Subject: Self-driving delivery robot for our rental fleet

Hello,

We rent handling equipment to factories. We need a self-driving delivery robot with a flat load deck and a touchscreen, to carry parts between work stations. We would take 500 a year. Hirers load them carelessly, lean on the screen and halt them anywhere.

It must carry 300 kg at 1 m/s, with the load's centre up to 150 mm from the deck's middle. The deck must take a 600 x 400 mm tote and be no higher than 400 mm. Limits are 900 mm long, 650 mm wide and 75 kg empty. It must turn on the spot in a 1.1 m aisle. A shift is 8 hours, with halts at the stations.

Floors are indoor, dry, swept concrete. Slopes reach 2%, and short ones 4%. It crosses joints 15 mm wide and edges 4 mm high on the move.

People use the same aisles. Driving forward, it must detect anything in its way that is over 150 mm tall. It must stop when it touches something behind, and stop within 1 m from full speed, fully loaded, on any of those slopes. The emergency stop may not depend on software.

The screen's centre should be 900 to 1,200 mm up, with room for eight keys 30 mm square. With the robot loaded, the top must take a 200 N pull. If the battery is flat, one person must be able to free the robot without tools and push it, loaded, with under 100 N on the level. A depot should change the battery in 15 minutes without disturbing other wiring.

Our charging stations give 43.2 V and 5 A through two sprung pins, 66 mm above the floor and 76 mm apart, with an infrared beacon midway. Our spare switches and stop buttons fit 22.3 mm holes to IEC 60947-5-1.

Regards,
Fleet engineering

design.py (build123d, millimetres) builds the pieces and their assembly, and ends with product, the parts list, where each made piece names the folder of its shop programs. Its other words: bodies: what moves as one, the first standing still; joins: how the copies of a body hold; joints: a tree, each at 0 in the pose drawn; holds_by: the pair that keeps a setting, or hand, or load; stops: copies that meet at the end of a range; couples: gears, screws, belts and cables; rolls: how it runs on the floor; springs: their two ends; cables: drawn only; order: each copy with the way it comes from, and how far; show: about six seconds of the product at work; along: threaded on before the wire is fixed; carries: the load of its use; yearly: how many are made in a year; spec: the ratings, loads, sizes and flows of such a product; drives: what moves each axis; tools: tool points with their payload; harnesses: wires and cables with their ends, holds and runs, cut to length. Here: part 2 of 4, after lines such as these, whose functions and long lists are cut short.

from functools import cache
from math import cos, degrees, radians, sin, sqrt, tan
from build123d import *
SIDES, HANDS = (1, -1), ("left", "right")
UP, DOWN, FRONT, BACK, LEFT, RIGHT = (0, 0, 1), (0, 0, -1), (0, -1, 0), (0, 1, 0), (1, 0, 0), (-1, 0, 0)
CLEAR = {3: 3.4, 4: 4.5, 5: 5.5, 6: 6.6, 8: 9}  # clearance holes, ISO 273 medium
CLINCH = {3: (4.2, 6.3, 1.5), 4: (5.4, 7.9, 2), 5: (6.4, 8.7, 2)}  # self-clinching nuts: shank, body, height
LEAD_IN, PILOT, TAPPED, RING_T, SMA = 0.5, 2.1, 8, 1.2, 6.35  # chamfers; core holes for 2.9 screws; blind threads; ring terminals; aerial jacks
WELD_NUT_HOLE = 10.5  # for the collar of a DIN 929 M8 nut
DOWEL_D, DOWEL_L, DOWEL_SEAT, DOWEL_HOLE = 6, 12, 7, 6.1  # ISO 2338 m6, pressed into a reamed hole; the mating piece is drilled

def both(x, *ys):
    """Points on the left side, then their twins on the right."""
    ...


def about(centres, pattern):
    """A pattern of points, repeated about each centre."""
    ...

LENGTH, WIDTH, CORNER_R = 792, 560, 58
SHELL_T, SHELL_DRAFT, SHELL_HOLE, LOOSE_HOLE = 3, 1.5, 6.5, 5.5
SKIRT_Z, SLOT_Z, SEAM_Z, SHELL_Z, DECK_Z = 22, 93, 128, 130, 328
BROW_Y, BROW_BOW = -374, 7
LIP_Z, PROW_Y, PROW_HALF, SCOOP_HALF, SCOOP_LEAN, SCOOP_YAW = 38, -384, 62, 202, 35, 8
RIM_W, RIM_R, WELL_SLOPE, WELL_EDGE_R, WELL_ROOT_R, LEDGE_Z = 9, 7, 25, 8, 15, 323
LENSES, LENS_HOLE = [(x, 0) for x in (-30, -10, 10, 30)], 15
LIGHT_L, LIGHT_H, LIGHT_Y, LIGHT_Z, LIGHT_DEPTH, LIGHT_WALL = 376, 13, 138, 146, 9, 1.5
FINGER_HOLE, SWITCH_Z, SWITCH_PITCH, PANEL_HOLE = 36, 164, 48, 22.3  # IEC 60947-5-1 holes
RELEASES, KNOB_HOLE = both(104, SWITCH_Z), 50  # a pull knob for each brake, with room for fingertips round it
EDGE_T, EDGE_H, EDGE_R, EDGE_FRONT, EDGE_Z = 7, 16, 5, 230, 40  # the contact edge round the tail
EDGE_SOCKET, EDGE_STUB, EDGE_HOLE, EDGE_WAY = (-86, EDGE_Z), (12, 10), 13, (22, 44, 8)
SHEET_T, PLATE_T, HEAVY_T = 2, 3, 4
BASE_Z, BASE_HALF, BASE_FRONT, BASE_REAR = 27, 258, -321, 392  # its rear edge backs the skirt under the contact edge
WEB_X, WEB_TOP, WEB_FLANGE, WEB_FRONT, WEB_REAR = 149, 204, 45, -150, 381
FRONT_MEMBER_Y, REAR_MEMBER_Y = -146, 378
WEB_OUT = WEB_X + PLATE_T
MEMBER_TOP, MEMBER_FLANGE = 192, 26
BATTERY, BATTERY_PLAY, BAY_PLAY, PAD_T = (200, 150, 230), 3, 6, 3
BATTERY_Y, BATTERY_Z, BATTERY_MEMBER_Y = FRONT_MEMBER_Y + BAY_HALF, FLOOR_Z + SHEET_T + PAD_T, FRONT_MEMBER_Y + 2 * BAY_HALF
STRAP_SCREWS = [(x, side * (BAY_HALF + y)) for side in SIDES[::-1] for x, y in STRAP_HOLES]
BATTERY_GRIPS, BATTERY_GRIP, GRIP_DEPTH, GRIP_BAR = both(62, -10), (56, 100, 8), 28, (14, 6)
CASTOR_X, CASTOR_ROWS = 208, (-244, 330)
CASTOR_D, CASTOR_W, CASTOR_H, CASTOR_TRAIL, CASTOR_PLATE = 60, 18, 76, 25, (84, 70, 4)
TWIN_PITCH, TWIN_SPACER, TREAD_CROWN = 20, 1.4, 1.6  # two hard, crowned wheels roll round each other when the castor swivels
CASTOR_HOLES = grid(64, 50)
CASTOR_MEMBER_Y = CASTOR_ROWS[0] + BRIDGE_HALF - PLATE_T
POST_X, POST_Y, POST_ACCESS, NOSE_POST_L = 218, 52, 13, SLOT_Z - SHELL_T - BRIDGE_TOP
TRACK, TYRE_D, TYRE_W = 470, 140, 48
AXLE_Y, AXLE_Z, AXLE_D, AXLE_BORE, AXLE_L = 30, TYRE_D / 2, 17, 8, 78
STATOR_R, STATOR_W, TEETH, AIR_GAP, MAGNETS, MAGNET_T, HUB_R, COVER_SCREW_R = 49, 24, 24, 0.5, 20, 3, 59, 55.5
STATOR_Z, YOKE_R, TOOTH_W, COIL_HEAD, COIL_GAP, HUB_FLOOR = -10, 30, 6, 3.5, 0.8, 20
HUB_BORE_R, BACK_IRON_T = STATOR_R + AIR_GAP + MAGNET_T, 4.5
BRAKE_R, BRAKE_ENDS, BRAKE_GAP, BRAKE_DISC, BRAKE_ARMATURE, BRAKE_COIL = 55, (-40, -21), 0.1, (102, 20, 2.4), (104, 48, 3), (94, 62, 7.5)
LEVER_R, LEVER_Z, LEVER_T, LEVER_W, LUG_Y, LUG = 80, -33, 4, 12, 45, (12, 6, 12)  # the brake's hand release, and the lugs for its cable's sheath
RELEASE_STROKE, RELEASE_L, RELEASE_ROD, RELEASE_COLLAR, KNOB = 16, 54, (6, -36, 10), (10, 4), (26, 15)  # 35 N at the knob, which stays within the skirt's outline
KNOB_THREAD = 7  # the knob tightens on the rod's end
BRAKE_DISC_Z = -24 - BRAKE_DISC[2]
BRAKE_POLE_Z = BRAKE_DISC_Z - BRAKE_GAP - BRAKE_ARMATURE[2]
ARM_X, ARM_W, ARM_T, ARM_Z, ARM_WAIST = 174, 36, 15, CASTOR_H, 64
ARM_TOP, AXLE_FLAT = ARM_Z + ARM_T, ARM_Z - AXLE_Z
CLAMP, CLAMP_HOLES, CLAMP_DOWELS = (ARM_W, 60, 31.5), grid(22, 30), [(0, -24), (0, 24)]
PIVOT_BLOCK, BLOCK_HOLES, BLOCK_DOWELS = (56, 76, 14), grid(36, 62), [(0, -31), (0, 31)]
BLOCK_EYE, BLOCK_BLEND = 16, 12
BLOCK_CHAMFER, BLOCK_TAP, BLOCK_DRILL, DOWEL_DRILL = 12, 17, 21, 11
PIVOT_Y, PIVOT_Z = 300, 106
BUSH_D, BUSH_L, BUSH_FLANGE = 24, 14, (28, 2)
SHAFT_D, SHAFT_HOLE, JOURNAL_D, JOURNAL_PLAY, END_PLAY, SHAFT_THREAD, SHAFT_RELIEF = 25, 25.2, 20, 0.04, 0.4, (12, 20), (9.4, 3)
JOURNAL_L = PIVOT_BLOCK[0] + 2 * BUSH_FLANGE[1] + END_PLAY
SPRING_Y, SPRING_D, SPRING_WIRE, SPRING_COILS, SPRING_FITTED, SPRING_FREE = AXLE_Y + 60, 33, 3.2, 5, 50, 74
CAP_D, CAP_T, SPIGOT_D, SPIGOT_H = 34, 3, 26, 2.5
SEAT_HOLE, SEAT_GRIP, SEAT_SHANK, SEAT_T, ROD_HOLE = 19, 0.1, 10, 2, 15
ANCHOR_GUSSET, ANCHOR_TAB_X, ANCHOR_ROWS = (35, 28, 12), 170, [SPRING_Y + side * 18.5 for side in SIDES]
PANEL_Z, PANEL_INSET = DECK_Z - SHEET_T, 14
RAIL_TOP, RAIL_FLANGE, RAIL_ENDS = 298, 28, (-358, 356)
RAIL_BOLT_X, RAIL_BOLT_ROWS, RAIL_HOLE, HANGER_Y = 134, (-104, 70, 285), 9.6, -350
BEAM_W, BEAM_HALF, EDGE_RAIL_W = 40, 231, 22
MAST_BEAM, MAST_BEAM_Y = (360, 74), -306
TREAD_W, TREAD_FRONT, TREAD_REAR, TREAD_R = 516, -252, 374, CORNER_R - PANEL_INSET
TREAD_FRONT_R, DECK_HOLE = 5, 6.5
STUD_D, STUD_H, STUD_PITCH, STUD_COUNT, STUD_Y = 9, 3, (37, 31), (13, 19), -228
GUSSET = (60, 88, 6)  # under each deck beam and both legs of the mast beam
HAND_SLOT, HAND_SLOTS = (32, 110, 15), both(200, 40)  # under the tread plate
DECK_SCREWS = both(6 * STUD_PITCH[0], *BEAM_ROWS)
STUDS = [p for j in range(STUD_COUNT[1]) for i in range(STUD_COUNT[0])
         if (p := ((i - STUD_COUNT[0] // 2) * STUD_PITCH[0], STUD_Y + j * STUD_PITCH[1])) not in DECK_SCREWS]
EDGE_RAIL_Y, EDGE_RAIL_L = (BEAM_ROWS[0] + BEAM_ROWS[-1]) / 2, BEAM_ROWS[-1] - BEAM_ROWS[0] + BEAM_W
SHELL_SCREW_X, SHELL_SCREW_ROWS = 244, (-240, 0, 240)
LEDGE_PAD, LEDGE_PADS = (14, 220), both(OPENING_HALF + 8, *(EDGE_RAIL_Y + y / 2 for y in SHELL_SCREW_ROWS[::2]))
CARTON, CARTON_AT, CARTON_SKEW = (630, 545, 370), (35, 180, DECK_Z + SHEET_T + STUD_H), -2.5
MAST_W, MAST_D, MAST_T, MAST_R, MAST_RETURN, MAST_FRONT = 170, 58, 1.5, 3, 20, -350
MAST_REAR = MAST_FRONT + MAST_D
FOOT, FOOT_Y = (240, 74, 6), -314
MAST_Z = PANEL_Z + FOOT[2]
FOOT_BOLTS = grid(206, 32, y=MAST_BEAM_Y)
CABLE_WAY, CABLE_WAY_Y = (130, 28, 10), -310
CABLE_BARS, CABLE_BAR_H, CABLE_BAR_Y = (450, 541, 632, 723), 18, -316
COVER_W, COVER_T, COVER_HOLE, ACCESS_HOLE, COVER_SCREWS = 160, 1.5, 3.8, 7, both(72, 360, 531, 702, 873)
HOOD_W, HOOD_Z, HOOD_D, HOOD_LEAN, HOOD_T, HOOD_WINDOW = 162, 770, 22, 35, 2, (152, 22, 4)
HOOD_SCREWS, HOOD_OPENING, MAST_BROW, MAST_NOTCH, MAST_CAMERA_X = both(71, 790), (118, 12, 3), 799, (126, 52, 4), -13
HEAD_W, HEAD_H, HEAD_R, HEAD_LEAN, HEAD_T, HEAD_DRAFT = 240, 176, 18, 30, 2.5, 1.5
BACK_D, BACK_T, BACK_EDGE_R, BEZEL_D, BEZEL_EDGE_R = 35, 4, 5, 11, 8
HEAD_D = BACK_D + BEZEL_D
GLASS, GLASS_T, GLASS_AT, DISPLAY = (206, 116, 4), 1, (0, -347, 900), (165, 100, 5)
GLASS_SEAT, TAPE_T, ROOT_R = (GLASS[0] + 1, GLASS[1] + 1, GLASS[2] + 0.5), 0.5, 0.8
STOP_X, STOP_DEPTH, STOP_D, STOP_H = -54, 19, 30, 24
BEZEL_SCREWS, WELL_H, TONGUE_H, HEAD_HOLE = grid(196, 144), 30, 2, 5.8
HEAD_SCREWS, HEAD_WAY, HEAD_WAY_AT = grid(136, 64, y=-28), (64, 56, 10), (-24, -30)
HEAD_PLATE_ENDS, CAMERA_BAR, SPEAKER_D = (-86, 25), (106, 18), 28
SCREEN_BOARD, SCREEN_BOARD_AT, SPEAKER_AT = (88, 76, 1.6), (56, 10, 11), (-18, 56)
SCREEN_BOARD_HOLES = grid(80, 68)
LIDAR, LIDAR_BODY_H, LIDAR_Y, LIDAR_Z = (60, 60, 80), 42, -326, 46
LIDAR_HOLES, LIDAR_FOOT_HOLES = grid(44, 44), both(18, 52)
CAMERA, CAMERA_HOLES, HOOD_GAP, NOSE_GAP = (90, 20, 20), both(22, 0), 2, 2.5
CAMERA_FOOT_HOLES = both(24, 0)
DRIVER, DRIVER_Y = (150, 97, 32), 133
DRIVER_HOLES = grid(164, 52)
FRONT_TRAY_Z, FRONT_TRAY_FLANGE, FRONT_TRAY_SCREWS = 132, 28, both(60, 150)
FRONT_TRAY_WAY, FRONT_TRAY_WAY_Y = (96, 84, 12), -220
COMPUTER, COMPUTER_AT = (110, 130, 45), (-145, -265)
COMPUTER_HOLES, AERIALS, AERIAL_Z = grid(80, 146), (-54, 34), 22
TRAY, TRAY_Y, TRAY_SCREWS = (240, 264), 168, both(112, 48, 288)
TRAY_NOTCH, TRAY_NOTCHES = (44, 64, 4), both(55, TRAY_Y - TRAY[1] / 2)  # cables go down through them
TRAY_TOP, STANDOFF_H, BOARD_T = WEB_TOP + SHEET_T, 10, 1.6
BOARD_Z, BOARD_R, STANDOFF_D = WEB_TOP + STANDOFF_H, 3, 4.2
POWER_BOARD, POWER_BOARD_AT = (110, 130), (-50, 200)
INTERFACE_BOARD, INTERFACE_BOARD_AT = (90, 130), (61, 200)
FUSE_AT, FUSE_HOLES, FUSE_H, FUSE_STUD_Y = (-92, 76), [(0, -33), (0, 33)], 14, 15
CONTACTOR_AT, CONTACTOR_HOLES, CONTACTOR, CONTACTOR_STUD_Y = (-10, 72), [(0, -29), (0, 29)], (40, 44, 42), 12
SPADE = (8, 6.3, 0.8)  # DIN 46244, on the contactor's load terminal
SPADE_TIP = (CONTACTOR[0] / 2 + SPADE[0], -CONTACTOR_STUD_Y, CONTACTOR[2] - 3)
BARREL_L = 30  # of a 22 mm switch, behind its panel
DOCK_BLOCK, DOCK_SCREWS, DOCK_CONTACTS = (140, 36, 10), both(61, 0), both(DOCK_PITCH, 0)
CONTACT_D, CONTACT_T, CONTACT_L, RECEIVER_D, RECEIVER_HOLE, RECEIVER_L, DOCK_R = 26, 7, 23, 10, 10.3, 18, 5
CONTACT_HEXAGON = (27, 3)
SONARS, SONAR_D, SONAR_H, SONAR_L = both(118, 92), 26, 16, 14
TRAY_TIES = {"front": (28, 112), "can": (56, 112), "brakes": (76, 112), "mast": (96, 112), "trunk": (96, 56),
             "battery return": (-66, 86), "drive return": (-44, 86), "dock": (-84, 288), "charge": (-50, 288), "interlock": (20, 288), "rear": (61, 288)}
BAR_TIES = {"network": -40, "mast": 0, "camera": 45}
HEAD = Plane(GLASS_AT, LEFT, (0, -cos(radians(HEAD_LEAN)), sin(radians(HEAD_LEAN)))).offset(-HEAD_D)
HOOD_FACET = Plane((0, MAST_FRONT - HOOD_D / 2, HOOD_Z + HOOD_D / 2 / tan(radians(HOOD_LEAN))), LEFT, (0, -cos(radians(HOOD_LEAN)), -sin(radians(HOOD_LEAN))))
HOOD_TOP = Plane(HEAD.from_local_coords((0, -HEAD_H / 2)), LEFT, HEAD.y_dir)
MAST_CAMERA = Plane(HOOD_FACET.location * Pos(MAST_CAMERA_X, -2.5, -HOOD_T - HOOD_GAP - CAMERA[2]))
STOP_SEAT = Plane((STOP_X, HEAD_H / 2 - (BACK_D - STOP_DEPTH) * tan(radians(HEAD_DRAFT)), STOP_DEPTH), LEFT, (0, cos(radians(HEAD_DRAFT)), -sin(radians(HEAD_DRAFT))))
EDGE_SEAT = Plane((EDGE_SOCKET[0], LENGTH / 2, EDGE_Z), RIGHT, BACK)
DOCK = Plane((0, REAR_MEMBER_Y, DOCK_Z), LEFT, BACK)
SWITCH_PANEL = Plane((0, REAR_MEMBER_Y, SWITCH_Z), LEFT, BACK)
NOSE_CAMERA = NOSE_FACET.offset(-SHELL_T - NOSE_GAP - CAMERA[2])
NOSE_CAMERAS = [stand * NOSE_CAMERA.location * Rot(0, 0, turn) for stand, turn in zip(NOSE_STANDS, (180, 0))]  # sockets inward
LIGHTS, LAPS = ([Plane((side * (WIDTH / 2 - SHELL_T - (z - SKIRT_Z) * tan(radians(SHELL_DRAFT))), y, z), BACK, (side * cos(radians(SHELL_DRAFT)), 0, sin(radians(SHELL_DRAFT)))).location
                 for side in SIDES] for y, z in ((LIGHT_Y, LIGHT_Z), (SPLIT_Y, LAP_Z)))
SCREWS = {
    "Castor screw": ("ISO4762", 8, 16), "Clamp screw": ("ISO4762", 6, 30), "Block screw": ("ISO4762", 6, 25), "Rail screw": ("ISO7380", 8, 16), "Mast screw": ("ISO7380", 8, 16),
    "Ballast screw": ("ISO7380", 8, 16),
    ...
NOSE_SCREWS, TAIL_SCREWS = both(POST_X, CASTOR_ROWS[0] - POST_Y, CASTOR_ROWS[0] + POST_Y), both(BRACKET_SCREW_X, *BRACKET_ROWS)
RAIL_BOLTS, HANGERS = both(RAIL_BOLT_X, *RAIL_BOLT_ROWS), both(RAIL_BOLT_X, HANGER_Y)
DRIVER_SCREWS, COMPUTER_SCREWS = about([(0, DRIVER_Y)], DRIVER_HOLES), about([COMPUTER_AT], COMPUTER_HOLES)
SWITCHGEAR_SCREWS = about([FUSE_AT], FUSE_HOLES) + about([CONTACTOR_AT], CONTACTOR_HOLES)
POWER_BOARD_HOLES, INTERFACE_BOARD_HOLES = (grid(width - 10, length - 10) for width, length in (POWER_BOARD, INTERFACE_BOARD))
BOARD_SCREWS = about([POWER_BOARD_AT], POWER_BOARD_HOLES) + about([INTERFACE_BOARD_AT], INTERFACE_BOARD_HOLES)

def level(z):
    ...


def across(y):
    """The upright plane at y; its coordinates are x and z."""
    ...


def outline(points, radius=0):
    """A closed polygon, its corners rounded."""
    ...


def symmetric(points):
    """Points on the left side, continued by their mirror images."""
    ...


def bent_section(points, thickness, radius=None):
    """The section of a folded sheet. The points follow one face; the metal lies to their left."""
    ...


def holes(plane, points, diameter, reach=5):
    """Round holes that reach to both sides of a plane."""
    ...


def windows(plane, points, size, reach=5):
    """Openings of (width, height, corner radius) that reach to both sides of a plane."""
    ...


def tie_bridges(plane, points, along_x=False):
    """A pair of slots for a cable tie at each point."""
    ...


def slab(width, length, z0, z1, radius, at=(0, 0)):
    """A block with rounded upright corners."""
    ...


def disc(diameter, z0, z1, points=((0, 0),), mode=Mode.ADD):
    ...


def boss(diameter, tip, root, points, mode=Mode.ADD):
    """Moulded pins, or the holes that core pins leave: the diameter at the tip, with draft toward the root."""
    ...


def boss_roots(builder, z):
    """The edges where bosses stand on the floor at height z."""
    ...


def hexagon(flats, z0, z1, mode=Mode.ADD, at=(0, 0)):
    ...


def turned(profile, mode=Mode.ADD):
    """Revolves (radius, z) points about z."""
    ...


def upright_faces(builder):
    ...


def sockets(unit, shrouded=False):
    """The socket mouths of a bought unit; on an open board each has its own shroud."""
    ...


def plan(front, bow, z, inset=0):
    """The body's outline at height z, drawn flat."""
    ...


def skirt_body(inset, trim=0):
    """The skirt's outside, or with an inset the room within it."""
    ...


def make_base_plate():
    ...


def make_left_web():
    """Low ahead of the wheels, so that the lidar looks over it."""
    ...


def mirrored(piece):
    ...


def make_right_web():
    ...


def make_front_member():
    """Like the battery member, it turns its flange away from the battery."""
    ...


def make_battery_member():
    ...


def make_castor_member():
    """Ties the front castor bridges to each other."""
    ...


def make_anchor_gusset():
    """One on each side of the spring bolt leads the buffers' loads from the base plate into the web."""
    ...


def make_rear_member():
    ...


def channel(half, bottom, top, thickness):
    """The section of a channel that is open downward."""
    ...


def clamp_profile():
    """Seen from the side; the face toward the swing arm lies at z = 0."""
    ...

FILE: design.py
def pivot_profile():
    """An eye between two feet; the face toward the swing arm lies at z = 0."""
    with BuildSketch(Plane.YZ) as profile:
        Rectangle(*PIVOT_BLOCK[1:], align=(Align.CENTER, Align.MAX))
        with Locations((0, ARM_TOP - PIVOT_Z)):
            Circle(BLOCK_EYE)
        split(bisect_by=Plane.XZ)
        fillet([v for v in profile.vertices() if abs(v.Y + PIVOT_BLOCK[2]) < 0.01 and abs(v.X) < BLOCK_EYE], BLOCK_BLEND)
    return profile.sketch


def dowel_seats(points):
    """Reamed, each over its drilled hole."""
    holes(Plane.XY, points, DOWEL_D, reach=DOWEL_SEAT + 1)
    holes(Plane.XY, points, DOWEL_D - 0.2, reach=DOWEL_DRILL)


def make_axle_clamp():
    with BuildPart() as part:
        extrude(clamp_profile(), CLAMP[0] / 2, both=True)
        holes(Plane.XY, CLAMP_HOLES, 6, reach=BLOCK_TAP)
        holes(Plane.XY, CLAMP_HOLES, 5, reach=BLOCK_DRILL)
        dowel_seats(CLAMP_DOWELS)
    return part.part


def make_pivot_block():
    """Stands on the swing arm, over the room in which the castor swivels."""
    with BuildPart() as part:
        extrude(pivot_profile(), PIVOT_BLOCK[0] / 2, both=True)
        with Locations(*[Plane((side * PIVOT_BLOCK[0] / 2, 0, ARM_TOP - PIVOT_Z), z_dir=(side, 0, 0)) for side in SIDES]):
            CounterSinkHole(BUSH_D / 2, BUSH_D / 2 + LEAD_IN, PIVOT_BLOCK[0], counter_sink_angle=90)
        holes(Plane.XY, BLOCK_HOLES, CLEAR[6], reach=PIVOT_BLOCK[2])
        dowel_seats(BLOCK_DOWELS)
    return part.part


def make_pivot_shaft():
    """Welded through both webs. Each nut bears on its journal's end, so the bushes aren't pinched."""
    journal, neck, thread = (JOURNAL_D - JOURNAL_PLAY) / 2, SHAFT_RELIEF[0] / 2, SHAFT_THREAD[0] / 2
    shoulder, seat = CASTOR_X - JOURNAL_L / 2, CASTOR_X + JOURNAL_L / 2
    relief, end = seat + SHAFT_RELIEF[1], seat + SHAFT_THREAD[1]
    half = [(SHAFT_D / 2, shoulder - LEAD_IN), (SHAFT_D / 2 - LEAD_IN, shoulder), (journal, shoulder), (journal, seat - LEAD_IN), (journal - LEAD_IN, seat),
            (neck, seat), (neck, relief), (thread, relief), (thread, end - 1), (thread - 1, end), (0, end)]
    with BuildPart() as part:
        turned([*half, *((r, -z) for r, z in half[::-1])])
    return part.part


def make_spring_seat():
    """Pressed into the arm; its bore clears the spring bolt over the whole swing."""
    bore, shank, top = ROD_HOLE / 2, (SEAT_HOLE + SEAT_GRIP) / 2, SEAT_T + SPIGOT_H
    with BuildPart() as part:
        turned([(bore, -SEAT_SHANK), (shank - LEAD_IN, -SEAT_SHANK), (shank, LEAD_IN - SEAT_SHANK), (shank, 0), (CAP_D / 2, 0), (CAP_D / 2, SEAT_T),
                (SPIGOT_D / 2, SEAT_T), (SPIGOT_D / 2, top), (bore, top)])
    return part.part


def make_spring_cap():
    """Its nut starts on the bolt with the spring slack, winds it down and sets the preload."""
    bore = CLEAR[8] / 2
    with BuildPart() as part:
        turned([(bore, -SPIGOT_H), (SPIGOT_D / 2 - LEAD_IN, -SPIGOT_H), (SPIGOT_D / 2, LEAD_IN - SPIGOT_H), (SPIGOT_D / 2, 0), (CAP_D / 2, 0), (CAP_D / 2, CAP_T), (bore, CAP_T)])
    return part.part


@cache
def ring(outside, bore, height):
    with BuildPart() as part:
        disc(outside, 0, height)
        disc(bore, 0, height, mode=Mode.SUBTRACT)
    return part.part


def make_suspension_spring():
    return ring(SPRING_D, SPRING_D - 2 * SPRING_WIRE, SPRING_FITTED)


# ---------------------------------------------------------------- Upper frame and deck

@cache
def make_left_rail():
    """A Z section that reaches out over the lidar slot and carries the mast."""
    under = RAIL_TOP - SHEET_T
    section = bent_section([(WEB_OUT - RAIL_FLANGE, WEB_TOP), (WEB_OUT, WEB_TOP), (WEB_OUT, under), (WEB_X + RAIL_FLANGE, under)], SHEET_T)
    with BuildPart() as part:
        extrude(across(RAIL_ENDS[1]) * section, RAIL_ENDS[1] - RAIL_ENDS[0], dir=FRONT)
        windows(Plane.YZ.offset(WEB_X), [(y, (WEB_TOP + RAIL_TOP) / 2) for y in (-135, 50, 237)], (110, 46, 20))
        holes(level(WEB_TOP), [p for p in RAIL_BOLTS if p[0] > 0], RAIL_HOLE)
        holes(level(WEB_TOP), HANGERS[:1], LOOSE_HOLE)
    return part.part


def make_right_rail():
    return mirrored(make_left_rail())


def make_deck_beam(half=BEAM_HALF):
    with BuildPart() as part:
        extrude(channel(BEAM_W / 2, RAIL_TOP - PANEL_Z, 0, SHEET_T), half, both=True)
        holes(Plane.XY, both(DECK_SCREWS[0][0], 0), CLINCH[5][0])
    return part.part


def make_lid_beam():
    """Stands on the rails and comes off with the lid, which frees the battery under it."""
    return make_deck_beam(BEAM_HALF - 1.5)


def make_rail_gusset():
    """Leads a beam's load into the rail's web, and keeps the two square to each other."""
    width, height, tip = GUSSET
    with BuildPart() as part:
        extrude(Plane.XZ * outline([(0, 0), (-width, 0), (-width, -tip), (-tip, -height), (0, -height)]), SHEET_T / 2, both=True)
    return part.part


def make_mast_beam():
    with BuildPart() as part:
        extrude(Pos(0, MAST_BEAM_Y) * channel(MAST_BEAM[1] / 2, RAIL_TOP, PANEL_Z, HEAVY_T), MAST_BEAM[0] / 2, both=True)
        mast_seat(level(PANEL_Z), WELD_NUT_HOLE)
    return part.part


def mast_seat(plane, bolt_hole):
    holes(plane, FOOT_BOLTS, bolt_hole)
    windows(plane, [(0, CABLE_WAY_Y)], CABLE_WAY)


def make_edge_rail():
    """Joins the beams' ends and carries the upper shell."""
    with BuildPart() as part:
        extrude(Plane.XZ * bent_section([(EDGE_RAIL_W, 0), (0, 0), (0, RAIL_TOP + SHELL_T - LEDGE_Z)], SHEET_T), EDGE_RAIL_L / 2, both=True)
        holes(Plane.XY, [(SHELL_SCREW_X - BEAM_HALF, y) for y in SHELL_SCREW_ROWS], CLINCH[4][0])
    return part.part


def make_ledge_pad():
    """Passes a load on the lid's edge through the shell's ledge into the edge rail."""
    with BuildPart() as part:
        slab(*LEDGE_PAD, 0, PANEL_Z - LEDGE_Z, 3)
    return part.part


def make_top_panel():
    """The lid: it is notched round the mast's foot, and lifts off with the tread plate."""
    with BuildPart() as part:
        extrude(plan(BROW_Y, BROW_BOW, DECK_Z, PANEL_INSET), SHEET_T)
        holes(Plane.XY, DECK_SCREWS, DECK_HOLE)
        windows(Plane.XY, HAND_SLOTS, HAND_SLOT)
        windows(Plane.XY, [(0, FOOT_Y - FOOT[1] / 2)], (FOOT[0] + 3, 2 * FOOT[1] + 3, 6))
        fillet(part.edges().filter_by(Axis.Z).sort_by(Axis.Y)[:2], 3)
    return part.part


def make_tread_plate():
    with BuildPart() as part:
        with BuildSketch() as blank:
            add(outline(symmetric([(TREAD_W / 2, TREAD_FRONT), (TREAD_W / 2, TREAD_REAR)])))
            fillet(blank.vertices().group_by(Axis.Y)[-1], TREAD_R)
            fillet(blank.vertices().group_by(Axis.Y)[0], TREAD_FRONT_R)
        extrude(amount=SHEET_T)
        for z, mode in ((SHEET_T, Mode.ADD), (0, Mode.SUBTRACT)):  # embossed studs
            with Locations(level(z + STUD_H / 2)), Locations(*STUDS):
                Cone(STUD_D / 2 + STUD_H, STUD_D / 2, STUD_H, mode=mode)
        holes(Plane.XY, DECK_SCREWS, DECK_HOLE)
    return part.part


# ---------------------------------------------------------------- Mast and head

def under_head(y):
    """The height of the head plate's underside."""
    seat = HEAD.offset(-PLATE_T).origin
    return seat.Z + (y - seat.Y) / tan(radians(HEAD_LEAN))


def make_mast():
    half = MAST_W / 2
    front, rear = MAST_FRONT + MAST_R + MAST_T + 0.5, MAST_REAR - MAST_R - MAST_T - 0.5
    with BuildPart() as part:
        section = bent_section(symmetric([(MAST_RETURN - half, MAST_REAR), (-half, MAST_REAR), (-half, MAST_FRONT)]), MAST_T, MAST_R)
        extrude(level(MAST_Z) * section, under_head(rear) - MAST_Z, dir=UP)
        slope = outline([(MAST_FRONT - 1, MAST_BROW), (front, MAST_BROW), (front, under_head(front)), (rear, under_head(rear)), (MAST_FRONT - 1, under_head(rear))])
        extrude(Plane.YZ * slope, MAST_W, both=True, mode=Mode.SUBTRACT)
        windows(across(MAST_FRONT), [(0, MAST_BROW)], MAST_NOTCH)
        holes(across(MAST_FRONT), HOOD_SCREWS, CLEAR[3])
        holes(across(MAST_REAR), HOOD_SCREWS, ACCESS_HOLE)
        holes(across(MAST_REAR), COVER_SCREWS, CLINCH[3][0])
    return part.part


def make_mast_foot():
    with BuildPart() as part:
        slab(*FOOT[:2], 0, FOOT[2], 5, at=(0, FOOT_Y))
        mast_seat(level(FOOT[2] / 2), CLEAR[8])
    return part.part


def make_mast_cover():
    with BuildPart() as part:
        extrude(outline(symmetric([(COVER_W / 2, MAST_Z + 4), (COVER_W / 2, int(under_head(MAST_REAR)))]), 3), COVER_T)
        holes(Plane.XY, COVER_SCREWS, COVER_HOLE)
    return part.part


def make_cable_bar():
    with BuildPart() as part:
        Box(MAST_W - 2 * MAST_T, CABLE_BAR_H, SHEET_T, align=(Align.CENTER, Align.CENTER, Align.MIN))
        tie_bridges(Plane.XY, [(x, 0) for x in BAR_TIES.values()])
    return part.part


def make_camera_bar():
    """Hangs from the head plate, across its notch."""
    top = (HEAD.offset(-PLATE_T).origin - MAST_CAMERA.origin).dot(HEAD.z_dir) / MAST_CAMERA.y_dir.dot(HEAD.z_dir)
    with BuildPart() as part:
        with Locations((0, top)):
            Box(*CAMERA_BAR, PLATE_T, align=(Align.CENTER, Align.MAX, Align.MAX))
        holes(Plane.XY, CAMERA_HOLES, CLEAR[3])
    return part.part


def make_head_plate():
    with BuildPart() as part:
        extrude(outline(symmetric([(MAST_W / 2, y) for y in HEAD_PLATE_ENDS]), 1), -PLATE_T)
        windows(Plane.XY, [(MAST_CAMERA_X, HEAD_PLATE_ENDS[0])], (CAMERA[0] + 3, 20, 3))
        windows(Plane.XY, [HEAD_WAY_AT], HEAD_WAY)
        holes(Plane.XY, HEAD_SCREWS, CLINCH[5][0])
    return part.part


def hood_body(inset):
    """A wedge on the mast's front, under the head; with an inset, the room in it."""
    drop = inset / sin(radians(HOOD_LEAN))
    lip, half = MAST_FRONT - HOOD_D + inset, HOOD_W / 2 - inset
    with BuildPart() as body:
        side = outline([(MAST_FRONT, HOOD_Z + drop), (lip, HOOD_Z + drop + (HOOD_D - inset) / tan(radians(HOOD_LEAN))), (lip, HOOD_Z + 60), (MAST_FRONT, HOOD_Z + 60)])
        extrude(Plane.YZ * side, half, both=True)
        draft(body.faces().filter_by(Axis.X), across(MAST_FRONT), HEAD_DRAFT)
        split(bisect_by=HOOD_TOP, keep=Keep.BOTTOM)
    return body.part


def make_camera_hood():
    with BuildPart() as posts:
        boss(6.5, 0, HOOD_D, HOOD_SCREWS)
        boss(PILOT, 9, 0, HOOD_SCREWS, Mode.SUBTRACT)
    with BuildPart() as part:
        add(hood_body(0))
        add(hood_body(HOOD_T) - across(MAST_FRONT) * posts.part, mode=Mode.SUBTRACT)
        windows(across(MAST_FRONT), [(0, HOOD_FACET.origin.Z)], HOOD_OPENING, reach=HOOD_D)
    return part.part


@cache
def head_half(end, edge_radius, inset):
    """From the seam between the head's halves to its back or its face."""
    way = 1 if end > BACK_D else -1
    with BuildPart() as body:
        slab(HEAD_W - 2 * inset, HEAD_H - 2 * inset, BACK_D, end - way * inset, HEAD_R - inset)
        draft(upright_faces(body), level(BACK_D), way * HEAD_DRAFT)
        fillet(body.edges().group_by(Axis.Z)[-1 if way > 0 else 0], edge_radius - inset)
    return body.part


def seam_outline(inset):
    return HEAD_W - 2 * inset, HEAD_H - 2 * inset, HEAD_R - inset


def screw_wells():
    with BuildPart() as wells:
        boss(6.6, WELL_H - HEAD_T, -1, BEZEL_SCREWS)
    return wells.part


def make_head_back():
    board_holes = about([SCREEN_BOARD_AT[:2]], SCREEN_BOARD_HOLES)
    with BuildPart() as part:
        add(head_half(0, BACK_EDGE_R, 0))
        add(head_half(0, BACK_EDGE_R, BACK_T), mode=Mode.SUBTRACT)
        with BuildSketch(level(BACK_D)):  # the tongue that locates the bezel
            RectangleRounded(*seam_outline(1.4))
            RectangleRounded(*seam_outline(BACK_T), mode=Mode.SUBTRACT)
        extrude(amount=TONGUE_H)
        boss(10.6, WELL_H, 1, BEZEL_SCREWS)
        boss(6, SCREEN_BOARD_AT[2], 1, board_holes)
        fillet(boss_roots(part, BACK_T), ROOT_R)
        add(screw_wells(), mode=Mode.SUBTRACT)
        holes(level(WELL_H), BEZEL_SCREWS, CLEAR[3])
        boss(PILOT, HEAD_T, SCREEN_BOARD_AT[2], board_holes, Mode.SUBTRACT)
        holes(Plane.XY, HEAD_SCREWS, HEAD_HOLE)
        windows(Plane.XY, [HEAD_WAY_AT], HEAD_WAY)
        with Locations(SPEAKER_AT), PolarLocations(7, 6):
            Cylinder(1.5, 3 * BACK_T, mode=Mode.SUBTRACT)
        holes(Plane(STOP_SEAT.origin, LEFT, BACK), [(0, 0)], PANEL_HOLE, reach=6)
    return part.part


def make_head_bezel():
    with BuildPart() as part:
        add(head_half(HEAD_D, BEZEL_EDGE_R, 0))
        add(head_half(HEAD_D, BEZEL_EDGE_R, HEAD_T), mode=Mode.SUBTRACT)
        windows(level(BACK_D), [(0, 0)], seam_outline(1.2), reach=TONGUE_H + 0.3)
        boss(6.2, WELL_H, HEAD_D - 1, BEZEL_SCREWS)
        fillet(boss_roots(part, HEAD_D - HEAD_T), ROOT_R)
        boss(PILOT, HEAD_D - 2, WELL_H, BEZEL_SCREWS, Mode.SUBTRACT)
        slab(GLASS[0] + 4, GLASS[1] + 4, HEAD_D - HEAD_T - TAPE_T, HEAD_D - 1, GLASS[2] + 2)
        windows(level(HEAD_D), [(0, 0)], GLASS_SEAT, reach=GLASS_T + TAPE_T)
        windows(level(HEAD_D), [(0, 0)], (DISPLAY[0] + 3, DISPLAY[1] + 3, 2))
    return part.part


def make_screen_tape():
    """Adhesive foam; it lets the bezel grow and shrink under the glass."""
    with BuildPart() as part:
        slab(*GLASS[:2], 0, TAPE_T, GLASS[2])
        windows(Plane.XY, [(0, 0)], (DISPLAY[0] + 4, DISPLAY[1] + 4, 2))
    return part.part


# ---------------------------------------------------------------- Trays, brackets, dock and boards

def make_electronics_tray():
    with BuildPart() as part:
        slab(*TRAY, 0, SHEET_T, 5, at=(0, TRAY_Y))
        windows(Plane.XY, TRAY_NOTCHES, TRAY_NOTCH)
        holes(Plane.XY, TRAY_SCREWS, LOOSE_HOLE)
        holes(Plane.XY, BOARD_SCREWS, STANDOFF_D)
        holes(Plane.XY, SWITCHGEAR_SCREWS, CLINCH[4][0])
        tie_bridges(Plane.XY, TRAY_TIES.values())
    return part.part


def make_front_tray():
    """Roofs the lidar slot and carries the computer."""
    flange, shoulder, back = WEB_X - WEB_FLANGE - 5, WEB_FRONT - 8, FRONT_MEMBER_Y - SHEET_T
    with BuildPart() as part:
        with BuildSketch():
            add(plan(BROW_Y, BROW_BOW, FRONT_TRAY_Z, SHELL_T + 3))
            wings = [(WEB_X + 8, shoulder), (WIDTH, shoulder + WIDTH - WEB_X - 8), (WIDTH, -LENGTH)]
            add(outline(symmetric(wings)), mode=Mode.INTERSECT)
        extrude(amount=SHEET_T)
        extrude(Plane.YZ * bent_section([(shoulder, 0), (back, 0), (back, FRONT_TRAY_FLANGE)], SHEET_T), flange, both=True)
        holes(across(back), about([(0, -FRONT_TRAY_Z)], FRONT_TRAY_SCREWS), LOOSE_HOLE)
        holes(Plane.XY, HANGERS, LOOSE_HOLE)
        holes(Plane.XY, NOSE_SCREWS, POST_ACCESS)
        holes(Plane.XY, COMPUTER_SCREWS, CLINCH[4][0])
        windows(Plane.XY, [(0, FRONT_TRAY_WAY_Y)], FRONT_TRAY_WAY)
    return part.part


def make_lidar_bracket():
    shelf, half = LIDAR_Z - BASE_Z - SHEET_T, LIDAR[1] / 2
    with BuildPart() as part:
        extrude(Plane.YZ * bent_section([(-half - 2, shelf), (half + 6, shelf), (half + 6, 0), (half + 32, 0)], SHEET_T), half + 6, both=True)
        holes(level(shelf), LIDAR_HOLES, CLEAR[3])
        holes(Plane.XY, LIDAR_FOOT_HOLES, CLINCH[4][0])
    return part.part


def make_camera_bracket():
    foot = BASE_Z + SHEET_T
    top = NOSE_CAMERA.from_local_coords((0, CAMERA[1] / 2))
    knee = top.Y - (top.Z - foot) * tan(radians(SCOOP_LEAN))
    with BuildPart() as part:
        extrude(Plane.YZ * bent_section([(top.Y, top.Z), (knee, foot), (-8, foot)], SHEET_T), 33, both=True)
        holes(NOSE_CAMERA, CAMERA_HOLES, CLEAR[3])
        holes(level(foot), CAMERA_FOOT_HOLES, CLINCH[4][0])
    return part.part


def make_dock_block():
    with BuildPart() as part:
        slab(*DOCK_BLOCK[:2], 0, DOCK_BLOCK[2], DOCK_R)
        for points, diameter in ((DOCK_SCREWS, CLEAR[4]), (DOCK_CONTACTS, CLEAR[5]), ([(0, 0)], RECEIVER_HOLE)):
            holes(Plane.XY, points, diameter, reach=DOCK_BLOCK[2])
    return part.part


def make_dock_contact():
    """Turned from hexagon bar; a spanner holds the collar while its nuts are tightened."""
    with BuildPart() as part:
        hexagon(CONTACT_HEXAGON[0], 0, CONTACT_HEXAGON[1])
        turned([(0, -CONTACT_L), (2.5 - LEAD_IN, -CONTACT_L), (2.5, LEAD_IN - CONTACT_L), (2.5, 0), (CONTACT_D / 2, 0),
                (CONTACT_D / 2, CONTACT_T - 1), (CONTACT_D / 2 - 1, CONTACT_T), (0, CONTACT_T)])
    return part.part


def bare_board(size, mounting_holes):
    with BuildPart() as part:
        slab(*size, 0, BOARD_T, BOARD_R)
        holes(Plane.XY, mounting_holes, 3.2)
    return part.part


def make_power_board():
    return bare_board(POWER_BOARD, POWER_BOARD_HOLES)


def make_interface_board():
    return bare_board(INTERFACE_BOARD, INTERFACE_BOARD_HOLES)


# ---------------------------------------------------------------- Bought: the hub motor, its axle along z, +z outward

def make_motor_axle():
    with BuildPart() as part:
        turned([(0, -AXLE_L), (AXLE_D / 2, -AXLE_L), (AXLE_D / 2, -12), (11, -12), (11, 9), (8, 9), (8, 11), (6, 11), (6, 19), (0, 19)])
        with Locations((AXLE_FLAT, 0, -AXLE_L)):
            Box(AXLE_D, AXLE_D, ARM_W, align=(Align.MIN, Align.CENTER, Align.MIN), mode=Mode.SUBTRACT)
        disc(AXLE_BORE, -AXLE_L, -6, mode=Mode.SUBTRACT)
    return part.part


def make_motor_lead_sleeve():
    with BuildPart() as part:
        disc(AXLE_BORE, -AXLE_L - 2, -6)
    return part.part


def make_motor_stator():
    with BuildPart() as part:
        with BuildSketch(level(STATOR_Z)):
            Circle(STATOR_R)
            Circle(STATOR_R - 2, mode=Mode.SUBTRACT)
            with PolarLocations(STATOR_R, TEETH, start_angle=180 / TEETH):
                Rectangle(8, 2, mode=Mode.SUBTRACT)
            Circle(YOKE_R)
            with PolarLocations(YOKE_R - 1, TEETH):
                Rectangle(STATOR_R - YOKE_R, TOOTH_W, align=(Align.MIN, Align.CENTER))
            with PolarLocations(20, 6, start_angle=30):
                Circle(5.5, mode=Mode.SUBTRACT)
            Circle(11, mode=Mode.SUBTRACT)
        extrude(amount=STATOR_W)
        disc(38, 9, HUB_FLOOR, mode=Mode.SUBTRACT)  # room for the hub's bearing
    return part.part


def make_motor_winding():
    """34 turns on each tooth, eight coils in series a phase, in star. The coils widen with the slots, and leave the needle its gap."""
    middle = STATOR_Z + STATOR_W / 2
    with BuildPart() as coil:
        for radius in (YOKE_R + 0.5, STATOR_R - 2.5):
            with BuildSketch(Plane.YZ.offset(radius)), Locations((0, middle)):
                RectangleRounded(2 * radius * tan(radians(180 / TEETH)) - COIL_GAP, STATOR_W + 2 * COIL_HEAD, COIL_HEAD)
        loft()
        with Locations((YOKE_R, 0, middle)):
            Box(STATOR_R - YOKE_R, TOOTH_W, STATOR_W, align=(Align.MIN, Align.CENTER, Align.CENTER), mode=Mode.SUBTRACT)
    with BuildPart() as part:
        with PolarLocations(0, TEETH):
            add(coil.part)
        turned([(YOKE_R - 1, STATOR_Z - 2), (YOKE_R + 2, STATOR_Z - 2), (YOKE_R + 2, STATOR_Z - 0.5), (YOKE_R - 1, STATOR_Z - 0.5)])  # the links between the coils
    return part.part


def make_motor_hall_board():
    with BuildPart() as part:
        with BuildSketch(level(STATOR_Z - COIL_HEAD)):
            SlotArc(Edge.make_circle(41, start_angle=-35, end_angle=35), 11)
        extrude(amount=-BOARD_T)
    return part.part


def make_motor_encoder():
    with BuildPart() as part:
        slab(8, 9, STATOR_Z + STATOR_W, HUB_FLOOR - 2.5, 1, at=(24, 0))
    return part.part


def make_motor_magnets():
    bore = STATOR_R + AIR_GAP
    with BuildPart() as part:
        with BuildSketch(level(STATOR_Z)):
            Circle(bore + MAGNET_T)
            Circle(bore, mode=Mode.SUBTRACT)
            with PolarLocations(bore, MAGNETS):
                Rectangle(4, 1, mode=Mode.SUBTRACT)
        extrude(amount=STATOR_W)
    return part.part


def make_motor_back_iron():
    """A steel ring, cast into the hub; it carries the flux from magnet to magnet."""
    with BuildPart() as part:
        disc(2 * (HUB_BORE_R + BACK_IRON_T), STATOR_Z, STATOR_Z + STATOR_W)
        disc(2 * HUB_BORE_R, STATOR_Z, STATOR_Z + STATOR_W, mode=Mode.SUBTRACT)
    return part.part


def make_motor_hub():
    bore, face = HUB_BORE_R, TYRE_W / 2
    with BuildPart() as part:
        turned([(0, HUB_FLOOR), (12, HUB_FLOOR), (12, 19), (14, 19), (14, 11), (18, 11), (18, HUB_FLOOR), (bore, HUB_FLOOR), (bore, -16), (HUB_R, -16),
                (HUB_R, face - 1), (30, face), (0, face)])
        add(make_motor_back_iron(), mode=Mode.SUBTRACT)
    return part.part


def make_motor_cover():
    with BuildPart() as part:
        turned([(10, -24), (21, -24), (25, -19.5), (HUB_R, -19.5), (HUB_R, -16), (21, -16), (21, -12), (17.5, -12), (17.5, -22), (15, -22), (15, -22.6), (10, -22.6)])
        with Locations(level(-19.5)), PolarLocations(COVER_SCREW_R, 6):  # screw heads
            Cylinder(2.7, 1)
    return part.part

def make_motor_brake():
    """Magnet body and pressure plate, fast on the axle. Without current its springs clamp the disc; they aren't drawn"""
    (back, front), rim, plate, pole = BRAKE_ENDS, BRAKE_ARMATURE[0] / 2, BRAKE_DISC_Z + BRAKE_DISC[2] + BRAKE_GAP, BRAKE_ARMATURE[1] / 2
    with BuildPart() as part:
        turned([(AXLE_D / 2, back), (BRAKE_R, back), (BRAKE_R, front), (30, front), (30, plate), (rim, plate), (rim, BRAKE_POLE_Z), (pole, BRAKE_POLE_Z),
                (pole, back + 4), (13, back + 4), (13, BRAKE_POLE_Z), (AXLE_D / 2, BRAKE_POLE_Z)])
        turned([(d / 2, BRAKE_POLE_Z - z) for z, way in ((0, 1), (BRAKE_COIL[2], -1)) for d in BRAKE_COIL[:2][::way]], Mode.SUBTRACT)
        turned([(r, LEVER_Z + side * (LEVER_T / 2 + BRAKE_GAP)) for side in SIDES for r in (rim, BRAKE_R)[::side]], Mode.SUBTRACT)
        for side in SIDES:  # a lug for each hand of the robot
            stay = [(BRAKE_R - 25, side * 40), (BRAKE_R - 10, side * 22), (LEVER_R + LUG[0] / 2, side * (LUG_Y - LUG[1])), (LEVER_R + LUG[0] / 2, side * (LUG_Y + LUG[1] / 2)),
                    (LEVER_R - LUG[0] / 2, side * (LUG_Y + LUG[1] / 2))]
            extrude(level(back) * outline(stay), PLATE_T)
            with Locations((LEVER_R, side * LUG_Y, back)):
                Box(*LUG, align=(Align.CENTER, Align.CENTER, Align.MIN))
        holes(Plane.XZ, [(LEVER_R, LEVER_Z)], 2.5, reach=BRAKE_R)
    return part.part


def make_motor_brake_lever():
    """Turned either way, its ring draws the armature off the disc, and the brake's springs turn it back; the ramps aren't drawn"""
    with BuildPart() as part:
        with BuildSketch(level(LEVER_Z)):
            Circle(BRAKE_R + 2)
            SlotCenterPoint((BRAKE_R, 0), (LEVER_R, 0), LEVER_W)
            Circle(BRAKE_ARMATURE[0] / 2 + BRAKE_GAP, mode=Mode.SUBTRACT)
        extrude(amount=LEVER_T / 2, both=True)
        disc(LEVER_W - 2, LEVER_Z - 3.5, LEVER_Z + 3.5, [(LEVER_R, 0)])  # the wire's clamping nipple
    return part.part


def make_tyre():
    with BuildPart() as part:
        with BuildSketch(Plane.XZ) as section:
            with Locations((HUB_R, 0)):
                Rectangle(TYRE_D / 2 - HUB_R, TYRE_W, align=(Align.MIN, Align.CENTER))
            fillet(section.vertices().group_by(Axis.X)[-1], 10.5)
            with Locations((TYRE_D / 2, 0)), GridLocations(1, 9, 1, 3):
                Rectangle(3, 2, mode=Mode.SUBTRACT)
        revolve(axis=Axis.Z)
    return part.part


# ---------------------------------------------------------------- Bought: castors, electrics, load

def make_castor_plate():
    under = CASTOR_H - CASTOR_PLATE[2]
    with BuildPart() as part:
        slab(*CASTOR_PLATE[:2], under, CASTOR_H, 8)
        turned([(0, under), (27, under), (27, under - 4), (6, under - 4), (6, under - 8), (14, under - 8), (12, under - 11), (0, under - 11)])
        holes(level(CASTOR_H), CASTOR_HOLES, CLEAR[8])
    return part.part


def make_castor_fork():
    crown, axle, inside = CASTOR_H - CASTOR_PLATE[2] - 8, CASTOR_D / 2, TWIN_PITCH - TWIN_SPACER / 2
    with BuildPart() as part:
        disc(56, crown, crown + 4)
        disc(12.1, crown, crown + 4, mode=Mode.SUBTRACT)
        leg = outline([(-20, crown + 2), (19, crown + 2), (CASTOR_TRAIL + 10, axle + 4), (CASTOR_TRAIL + 10, axle - 10), (CASTOR_TRAIL - 8, axle - 10)], 2)
        for x in (inside, -inside - 3):
            extrude(Plane.YZ.offset(x) * leg, 3)
        with Locations(Plane((0, CASTOR_TRAIL, axle), z_dir=LEFT)):
            Cylinder(4, 2 * inside + 6)
            Cylinder(6.5, TWIN_SPACER)
            with Locations(*[(0, 0, side * (inside + 4)) for side in SIDES]):
                Cylinder(6.5, 2)
    return part.part


def make_castor_wheel():
    with BuildPart() as part:
        with BuildSketch(Plane.XZ):
            with BuildLine():
                tread = ThreePointArc((CASTOR_D / 2 - TREAD_CROWN, -CASTOR_W / 2), (CASTOR_D / 2, 0), (CASTOR_D / 2 - TREAD_CROWN, CASTOR_W / 2))
                Polyline(tread @ 1, (0, CASTOR_W / 2), (0, -CASTOR_W / 2), tread @ 0)
            make_face()
        revolve(axis=Axis.Z)
        Cylinder(11, TWIN_PITCH - TWIN_SPACER - 0.1)
        Cylinder(4.05, 2 * CASTOR_W, mode=Mode.SUBTRACT)
    return part.part


def make_battery():
    with BuildPart() as part:
        slab(*BATTERY[:2], 0, BATTERY[2], 6)
        fillet(part.edges().group_by(Axis.Z)[-1], 3)
        windows(level(BATTERY[2]), BATTERY_GRIPS, BATTERY_GRIP, reach=GRIP_DEPTH)
        with Locations(level(BATTERY[2] - GRIP_BAR[1] / 2)), Locations(*BATTERY_GRIPS):
            Box(GRIP_BAR[0], BATTERY_GRIP[1], GRIP_BAR[1])
        sockets("Battery")
    return part.part


def cased_unit(size, mounting_holes, foot):
    """A case on a flange of 2 mm."""
    slab(*size[:2], 0, size[2], 3)
    slab(*foot, 0, SHEET_T, 3)
    holes(Plane.XY, mounting_holes, CLEAR[4], reach=SHEET_T)


def make_servo_driver():
    with BuildPart() as part:
        cased_unit(DRIVER, DRIVER_HOLES, (DRIVER[0] + 28, DRIVER[1]))
        with Locations((6, 0, DRIVER[2])), GridLocations(8, 1, 9, 1):
            Box(4, DRIVER[1] - 16, 8, mode=Mode.SUBTRACT)
        sockets("Servo driver")
    return part.part


def make_computer():
    with BuildPart() as part:
        cased_unit(COMPUTER, COMPUTER_HOLES, (COMPUTER[0], COMPUTER[1] + 30))
        with Locations((-6, 0, COMPUTER[2])), GridLocations(8, 1, 11, 1):
            Box(4, COMPUTER[1], 12, mode=Mode.SUBTRACT)
        with Locations(*[(-COMPUTER[0] / 2, y, AERIAL_Z) for y in AERIALS]):  # SMA jacks, 1/4-36
            Cylinder(SMA / 2, 14, rotation=(0, 90, 0))
        sockets("Computer")
    return part.part


def make_aerial():
    with BuildPart() as part:
        disc(10, 0, 22)
        disc(SMA, 0, 8, mode=Mode.SUBTRACT)
        with Locations(Plane((0, 0, 16), z_dir=LEFT)):
            Cone(4.5, 3, 100, align=(Align.CENTER, Align.CENTER, Align.MIN))
    return part.part


def make_lidar():
    with BuildPart() as part:
        slab(*LIDAR[:2], 0, LIDAR_BODY_H, 6)
        turned([(0, LIDAR_BODY_H), (27, LIDAR_BODY_H), (24, LIDAR[2] - 2), (22, LIDAR[2]), (0, LIDAR[2])])
        holes(Plane.XY, LIDAR_HOLES, 3, reach=TAPPED)
        sockets("Lidar")
    return part.part


def make_depth_camera():
    with BuildPart() as part:
        slab(*CAMERA[:2], 0, CAMERA[2], 4)
        holes(level(CAMERA[2]), LENSES, 8, reach=1)  # lenses and projector
        holes(Plane.XY, CAMERA_HOLES, 3, reach=TAPPED)
        sockets("Depth camera")
    return part.part


def power_studs(z, half_pitch):
    """Two M5 studs with their nuts; the ring terminals lie under the nuts."""
    for side in SIDES:
        disc(5, z, z + 9, [(0, side * half_pitch)])
        hexagon(8, z + RING_T, z + RING_T + 4, at=(0, side * half_pitch))


def make_main_fuse():
    with BuildPart() as part:
        cased_unit((24, 52, FUSE_H), FUSE_HOLES, (24, 78))
        slab(12, 14, FUSE_H, FUSE_H + 7, 1)
        power_studs(FUSE_H, FUSE_STUD_Y)
    return part.part


def make_contactor():
    with BuildPart() as part:
        cased_unit(CONTACTOR, CONTACTOR_HOLES, (24, 70))
        slab(CONTACTOR[0] - 6, 3, CONTACTOR[2], CONTACTOR[2] + 10, 1)
        power_studs(CONTACTOR[2], CONTACTOR_STUD_Y)
        with Locations(SPADE_TIP):
            Box(*SPADE, align=(Align.MAX, Align.CENTER, Align.CENTER))
        sockets("Contactor")
    return part.part


def panel_barrel(length=BARREL_L):
    """What lies behind the panel of a 22 mm device: thread and contact block."""
    disc(22, -12, 0)
    slab(15, 15, -length, -12, 2)


def make_stop_button():
    with BuildPart() as part:
        turned([(0, 0), (14.5, 0), (14.5, 4), (9, 7), (9, STOP_H - 15), (STOP_D / 2, STOP_H - 13), (STOP_D / 2, STOP_H), (0, STOP_H)])
        fillet(part.edges().group_by(Axis.Z)[-1], 5)
        panel_barrel()
    return part.part


@cache
def panel_device(socket=False):
    with BuildPart() as part:
        turned([(0, 0), (12.5, 0), (12.5, 1), (11, 2), (8, 2), (8, 3), (0, 3)])
        panel_barrel()
        if socket:
            holes(Plane.XY, [*both(3.5, 0), (0, 4)], 3, reach=10)
    return part.part


def make_release_housing():
    """Its detent holds the rod out, and its switch then closes; they aren't drawn"""
    rod, inner, _ = RELEASE_ROD
    with BuildPart() as part:
        turned([(0, 0), (12.5, 0), (12.5, 1), (11, 2), (0, 2)])
        panel_barrel(RELEASE_L)
        disc(RELEASE_COLLAR[0] + 0.2, inner, inner + RELEASE_COLLAR[1] + RELEASE_STROKE, mode=Mode.SUBTRACT)
        disc(rod + 0.1, inner, 2, mode=Mode.SUBTRACT)
        disc(2.5, -RELEASE_L, inner, mode=Mode.SUBTRACT)
    return part.part


def make_release_rod():
    with BuildPart() as part:
        disc(*RELEASE_ROD)
        disc(RELEASE_COLLAR[0], RELEASE_ROD[1], RELEASE_ROD[1] + RELEASE_COLLAR[1])
    return part.part


def make_release_knob():
    rim, height = KNOB[0] / 2, KNOB[1]
    with BuildPart() as part:
        turned([(0, 0), (6, 0), (6, height - 7), (rim, height - 5), (rim, height), (0, height)])
        fillet(part.edges().group_by(Axis.Z)[-1], 3)
        holes(Plane.XY, [(0, 0)], RELEASE_ROD[0], reach=KNOB_THREAD)
    return part.part


def make_contact_edge():
    """A self-adhesive strip, drawn as it lies on the skirt; its socket stands through the wall."""
    with BuildPart() as part:
        extrude(level(EDGE_Z) * plan(BROW_Y, BROW_BOW, EDGE_Z, -EDGE_T), EDGE_H / 2, both=True)
        fillet(part.edges().filter_by(Plane.XY), EDGE_R)
        split(bisect_by=Plane((0, EDGE_FRONT, 0), z_dir=BACK))
        add(skirt_body(0), mode=Mode.SUBTRACT)
        with Locations(EDGE_SEAT):
            Cylinder(EDGE_STUB[0] / 2, EDGE_STUB[1], align=(Align.CENTER, Align.CENTER, Align.MAX))
        sockets("Contact edge")
    return part.part


def make_dock_receiver():
    with BuildPart() as part:
        disc(RECEIVER_D, -RECEIVER_L, 0)
        disc(RECEIVER_D + 4, 0, 2)
    return part.part


def make_ultrasonic_sensor():
    with BuildPart() as part:
        turned([(0, -SONAR_L), (11, -SONAR_L), (11, 0), (SONAR_D / 2, 0), (SONAR_D / 2, SONAR_H - 1), (SONAR_D / 2 - 1, SONAR_H), (8, SONAR_H), (8, SONAR_H - 0.5), (0, SONAR_H - 0.5)])
    return part.part


def make_light_strip():
    with BuildPart() as part:
        slab(LIGHT_L, 8, 0, 2.6, 0.5)
        with Locations((0, 0, 3.1)), GridLocations(LIGHT_L / 23, 1, 22, 1):
            Box(3.5, 2.8, 1)
    return part.part


def make_touchscreen():
    with BuildPart() as part:
        slab(*GLASS[:2], -GLASS_T, 0, GLASS[2])
        slab(*DISPLAY[:2], -GLASS_T - DISPLAY[2], -GLASS_T, 1)
        sockets("Touchscreen", shrouded=True)
    return part.part


def make_screen_board():
    with BuildPart() as part:
        slab(*SCREEN_BOARD[:2], 0, SCREEN_BOARD[2], 3)
        slab(28, 28, 0, 12, 1, at=(10, 0))  # the processor's heat sink
        with Locations((10, 0, 12)), GridLocations(4.5, 1, 5, 1):
            Box(2.5, 28, 12, mode=Mode.SUBTRACT)
        holes(Plane.XY, SCREEN_BOARD_HOLES, CLEAR[3])
        sockets("Screen board", shrouded=True)
    return part.part


def make_speaker():
    with BuildPart() as part:
        turned([(0, 2), (12, 0.8), (12, 0), (SPEAKER_D / 2, 0), (SPEAKER_D / 2, 5), (8, 6), (8, 9), (0, 9)])
    return part.part


def make_carton():
    with BuildPart() as part:
        Box(*CARTON, align=(Align.CENTER, Align.CENTER, Align.MIN))
        with Locations((0, 0, CARTON[2] / 2)):
            Box(*(size - 10 for size in CARTON), mode=Mode.SUBTRACT)
        with Locations((0, 0, CARTON[2])):  # the gap between the flaps
            Box(CARTON[0] - 10, 2, 12, mode=Mode.SUBTRACT)
    return part.part


# ---------------------------------------------------------------- Bought: fasteners

HEADS = {"ISO4762": {6: (10, 6), 8: (13, 8)}, "ISO4017": {8: (13, 5.3)}, "ISO7380": {3: (5.7, 1.65), 4: (7.6, 2.2), 5: (9.5, 2.75), 8: (14, 4.4)}, "TAPPING": {2.9: (5.5, 2.4)},
         "FLANGED": {4: (9.4, 2.2), 5: (11.8, 2.75)}}


@cache
def screw(name):
    """The screw of that name in SCREWS."""
    standard, size, length = SCREWS[name]
    rim, height = HEADS[standard][size][0] / 2, HEADS[standard][size][1]
    crown = {"ISO4762": [(rim, 0.9 * height), (0.9 * rim, height)], "TAPPING": [(rim, 0.57 * height), (0.65 * rim, height)],
             "ISO7380": [(rim, 0.15 * height), (0.9 * rim, 0.4 * height), (0.45 * rim, height)],
             "FLANGED": [(rim, 0.35 * height), (0.75 * rim, 0.35 * height), (0.38 * rim, height)]}[standard]
    tip = [(0.3, -length), (size / 2, 0.8 * size - length)] if standard == "TAPPING" else [(size / 2 - 0.4, -length), (size / 2, 0.4 - length)]
    with BuildPart() as part:
        turned([(0, -length), *tip, (size / 2, 0), (rim, 0), *crown, (0, height)])
        hexagon((0.75 if standard == "ISO4762" else 0.6) * size, 0.45 * height, height, Mode.SUBTRACT)
    return part.part


def bolt(name):
    standard, size, length = SCREWS[name]
    flats, height = HEADS[standard][size]
    with BuildPart() as part:
        hexagon(flats, 0, height)
        turned([(0, -length), (size / 2 - 0.6, -length), (size / 2, 0.6 - length), (size / 2, 0), (0, 0)])
    return part.part


@cache
def dowel():
    with BuildPart() as part:
        disc(DOWEL_D, 0, DOWEL_L)
        chamfer(part.edges().filter_by(GeomType.CIRCLE), 0.6)
    return part.part


@cache
def weld_nut():
    with BuildPart() as part:
        hexagon(14, 0, 6.5)
        disc(WELD_NUT_HOLE - 0.1, -0.9, 0)
        disc(8, -0.9, 6.5, mode=Mode.SUBTRACT)
    return part.part


@cache
def nut(size, flats, height, collar=0):
    with BuildPart() as part:
        hexagon(flats, 0, height)
        if collar:
            turned([(0, height), (flats / 2 - 0.5, height), (flats / 2 - 1.6, height + collar), (0, height + collar)])
        disc(size, 0, height + collar, mode=Mode.SUBTRACT)
    return part.part


@cache
def clinch_nut(size):
    shank, body, height = CLINCH[size]
    with BuildPart() as part:
        turned([(size / 2, -0.9), (shank / 2, -0.9), (shank / 2, 0), (body / 2, 0), (body / 2, height), (size / 2, height)])
    return part.part


@cache
def post(length, stud=True):
    """An M4 hexagon spacer: tapped above, with a stud or a second tapped hole below."""
    with BuildPart() as part:
        hexagon(8, 0, length)
        disc(4, length - TAPPED, length, mode=Mode.SUBTRACT)
        if stud:
            disc(4, -6, 0)
        else:
            disc(4, 0, TAPPED, mode=Mode.SUBTRACT)
    return part.part


def edging(length):
    """A soft channel over a sheet's edge; the sheet lies toward +y, its underside at z = 0."""
    with BuildPart() as part:
        extrude(Plane.YZ * outline([(-1, -0.8), (4, -0.8), (4, 0), (0, 0), (0, SHEET_T), (4, SHEET_T), (4, SHEET_T + 0.8), (-1, SHEET_T + 0.8)]), length / 2, both=True)
    return part.part


def make_pivot_bush():
    rim, flange = BUSH_FLANGE[0] / 2, BUSH_FLANGE[1]
    seat = BUSH_D / 2 + 0.02
    with BuildPart() as part:
        turned([(JOURNAL_D / 2, flange), (rim, flange), (rim, 0), (seat, 0), (seat, LEAD_IN - BUSH_L), (seat - LEAD_IN, -BUSH_L), (JOURNAL_D / 2, -BUSH_L)])
    return part.part


# ---------------------------------------------------------------- Assembly

def placed(piece, places):
    return [place * piece for place in places]


def spots(plane, points, flipped=False):
    """Places on a plane; flipped ones point the other way."""
    return [plane.location * Pos(*point) * Rot(180 * flipped, 0, 0) for point in points]


def handed(points, z=0):
    """Places for a piece that is turned round on the right side."""
    return [Location((x, y, z), (0, 0, 180 * (x < 0))) for x, y in points]


def along(places, *distances):
    return [place * Pos(0, 0, z) for place in places for z in distances]


AT = {"Battery": Pos(0, BATTERY_Y, BATTERY_Z), "Servo driver": Pos(0, DRIVER_Y, BASE_Z), "Computer": Pos(*COMPUTER_AT, FRONT_TRAY_Z + SHEET_T),
      "Main fuse": Pos(*FUSE_AT, TRAY_TOP), "Contactor": Pos(*CONTACTOR_AT, TRAY_TOP), "Lidar": Pos(0, LIDAR_Y, LIDAR_Z),
      "Screen board": HEAD.location * Pos(SCREEN_BOARD_AT), "Stop button": HEAD.location * STOP_SEAT.location,
      "Speaker": HEAD.location * Pos(*SPEAKER_AT, BACK_T), "Touchscreen": HEAD.offset(HEAD_D).location, "Contact edge": Location(),
      **{name: SWITCH_PANEL.location * Pos(k * SWITCH_PITCH) for k, name in enumerate(("Charge socket", "Power switch", "Service button"), -1)}}
MEMBER_NUTS = (spots(level(MEMBER_TOP - SHEET_T), about([(0, BATTERY_Y)], STRAP_SCREWS), True)
               + spots(across(FRONT_MEMBER_Y), FRONT_TRAY_SCREWS, True) + spots(DOCK.offset(-SHEET_T), DOCK_SCREWS, True))
CAMERAS = [*NOSE_CAMERAS, MAST_CAMERA.location]
SONAR_SEATS, RELEASE_SEATS = (spots(across(REAR_MEMBER_Y), points, True) for points in (SONARS, RELEASES))
STRIPS = along(LIGHTS, SHELL_T + 1 - LIGHT_DEPTH + LIGHT_WALL)

if __name__ == "__main__":
    assembly = Compound(children=[
        Location() * make_base_plate(),  # Base plate-1
        Location() * make_left_web(),  # Left web-1
        Location() * make_right_web(),  # Right web-1
        Location((0, FRONT_MEMBER_Y, 0), (0, 0, 180)) * make_front_member(),  # Front member-1
        Location((0, REAR_MEMBER_Y, 0), (0, 0, 180)) * make_rear_member(),  # Rear member-1
        Location((0, BATTERY_MEMBER_Y, 0)) * make_battery_member(),  # Battery member-1
        Location((0, CASTOR_MEMBER_Y, 0)) * make_castor_member(),  # Castor member-1
        Location((0, PIVOT_Y, PIVOT_Z), (0, 90, 0)) * make_pivot_shaft(),  # Pivot shaft-1
        *placed(make_anchor_gusset(), [Location((0, y, 0), (0, 0, turn)) for turn in (0, 180) for y in ANCHOR_ROWS]),  # Anchor gusset
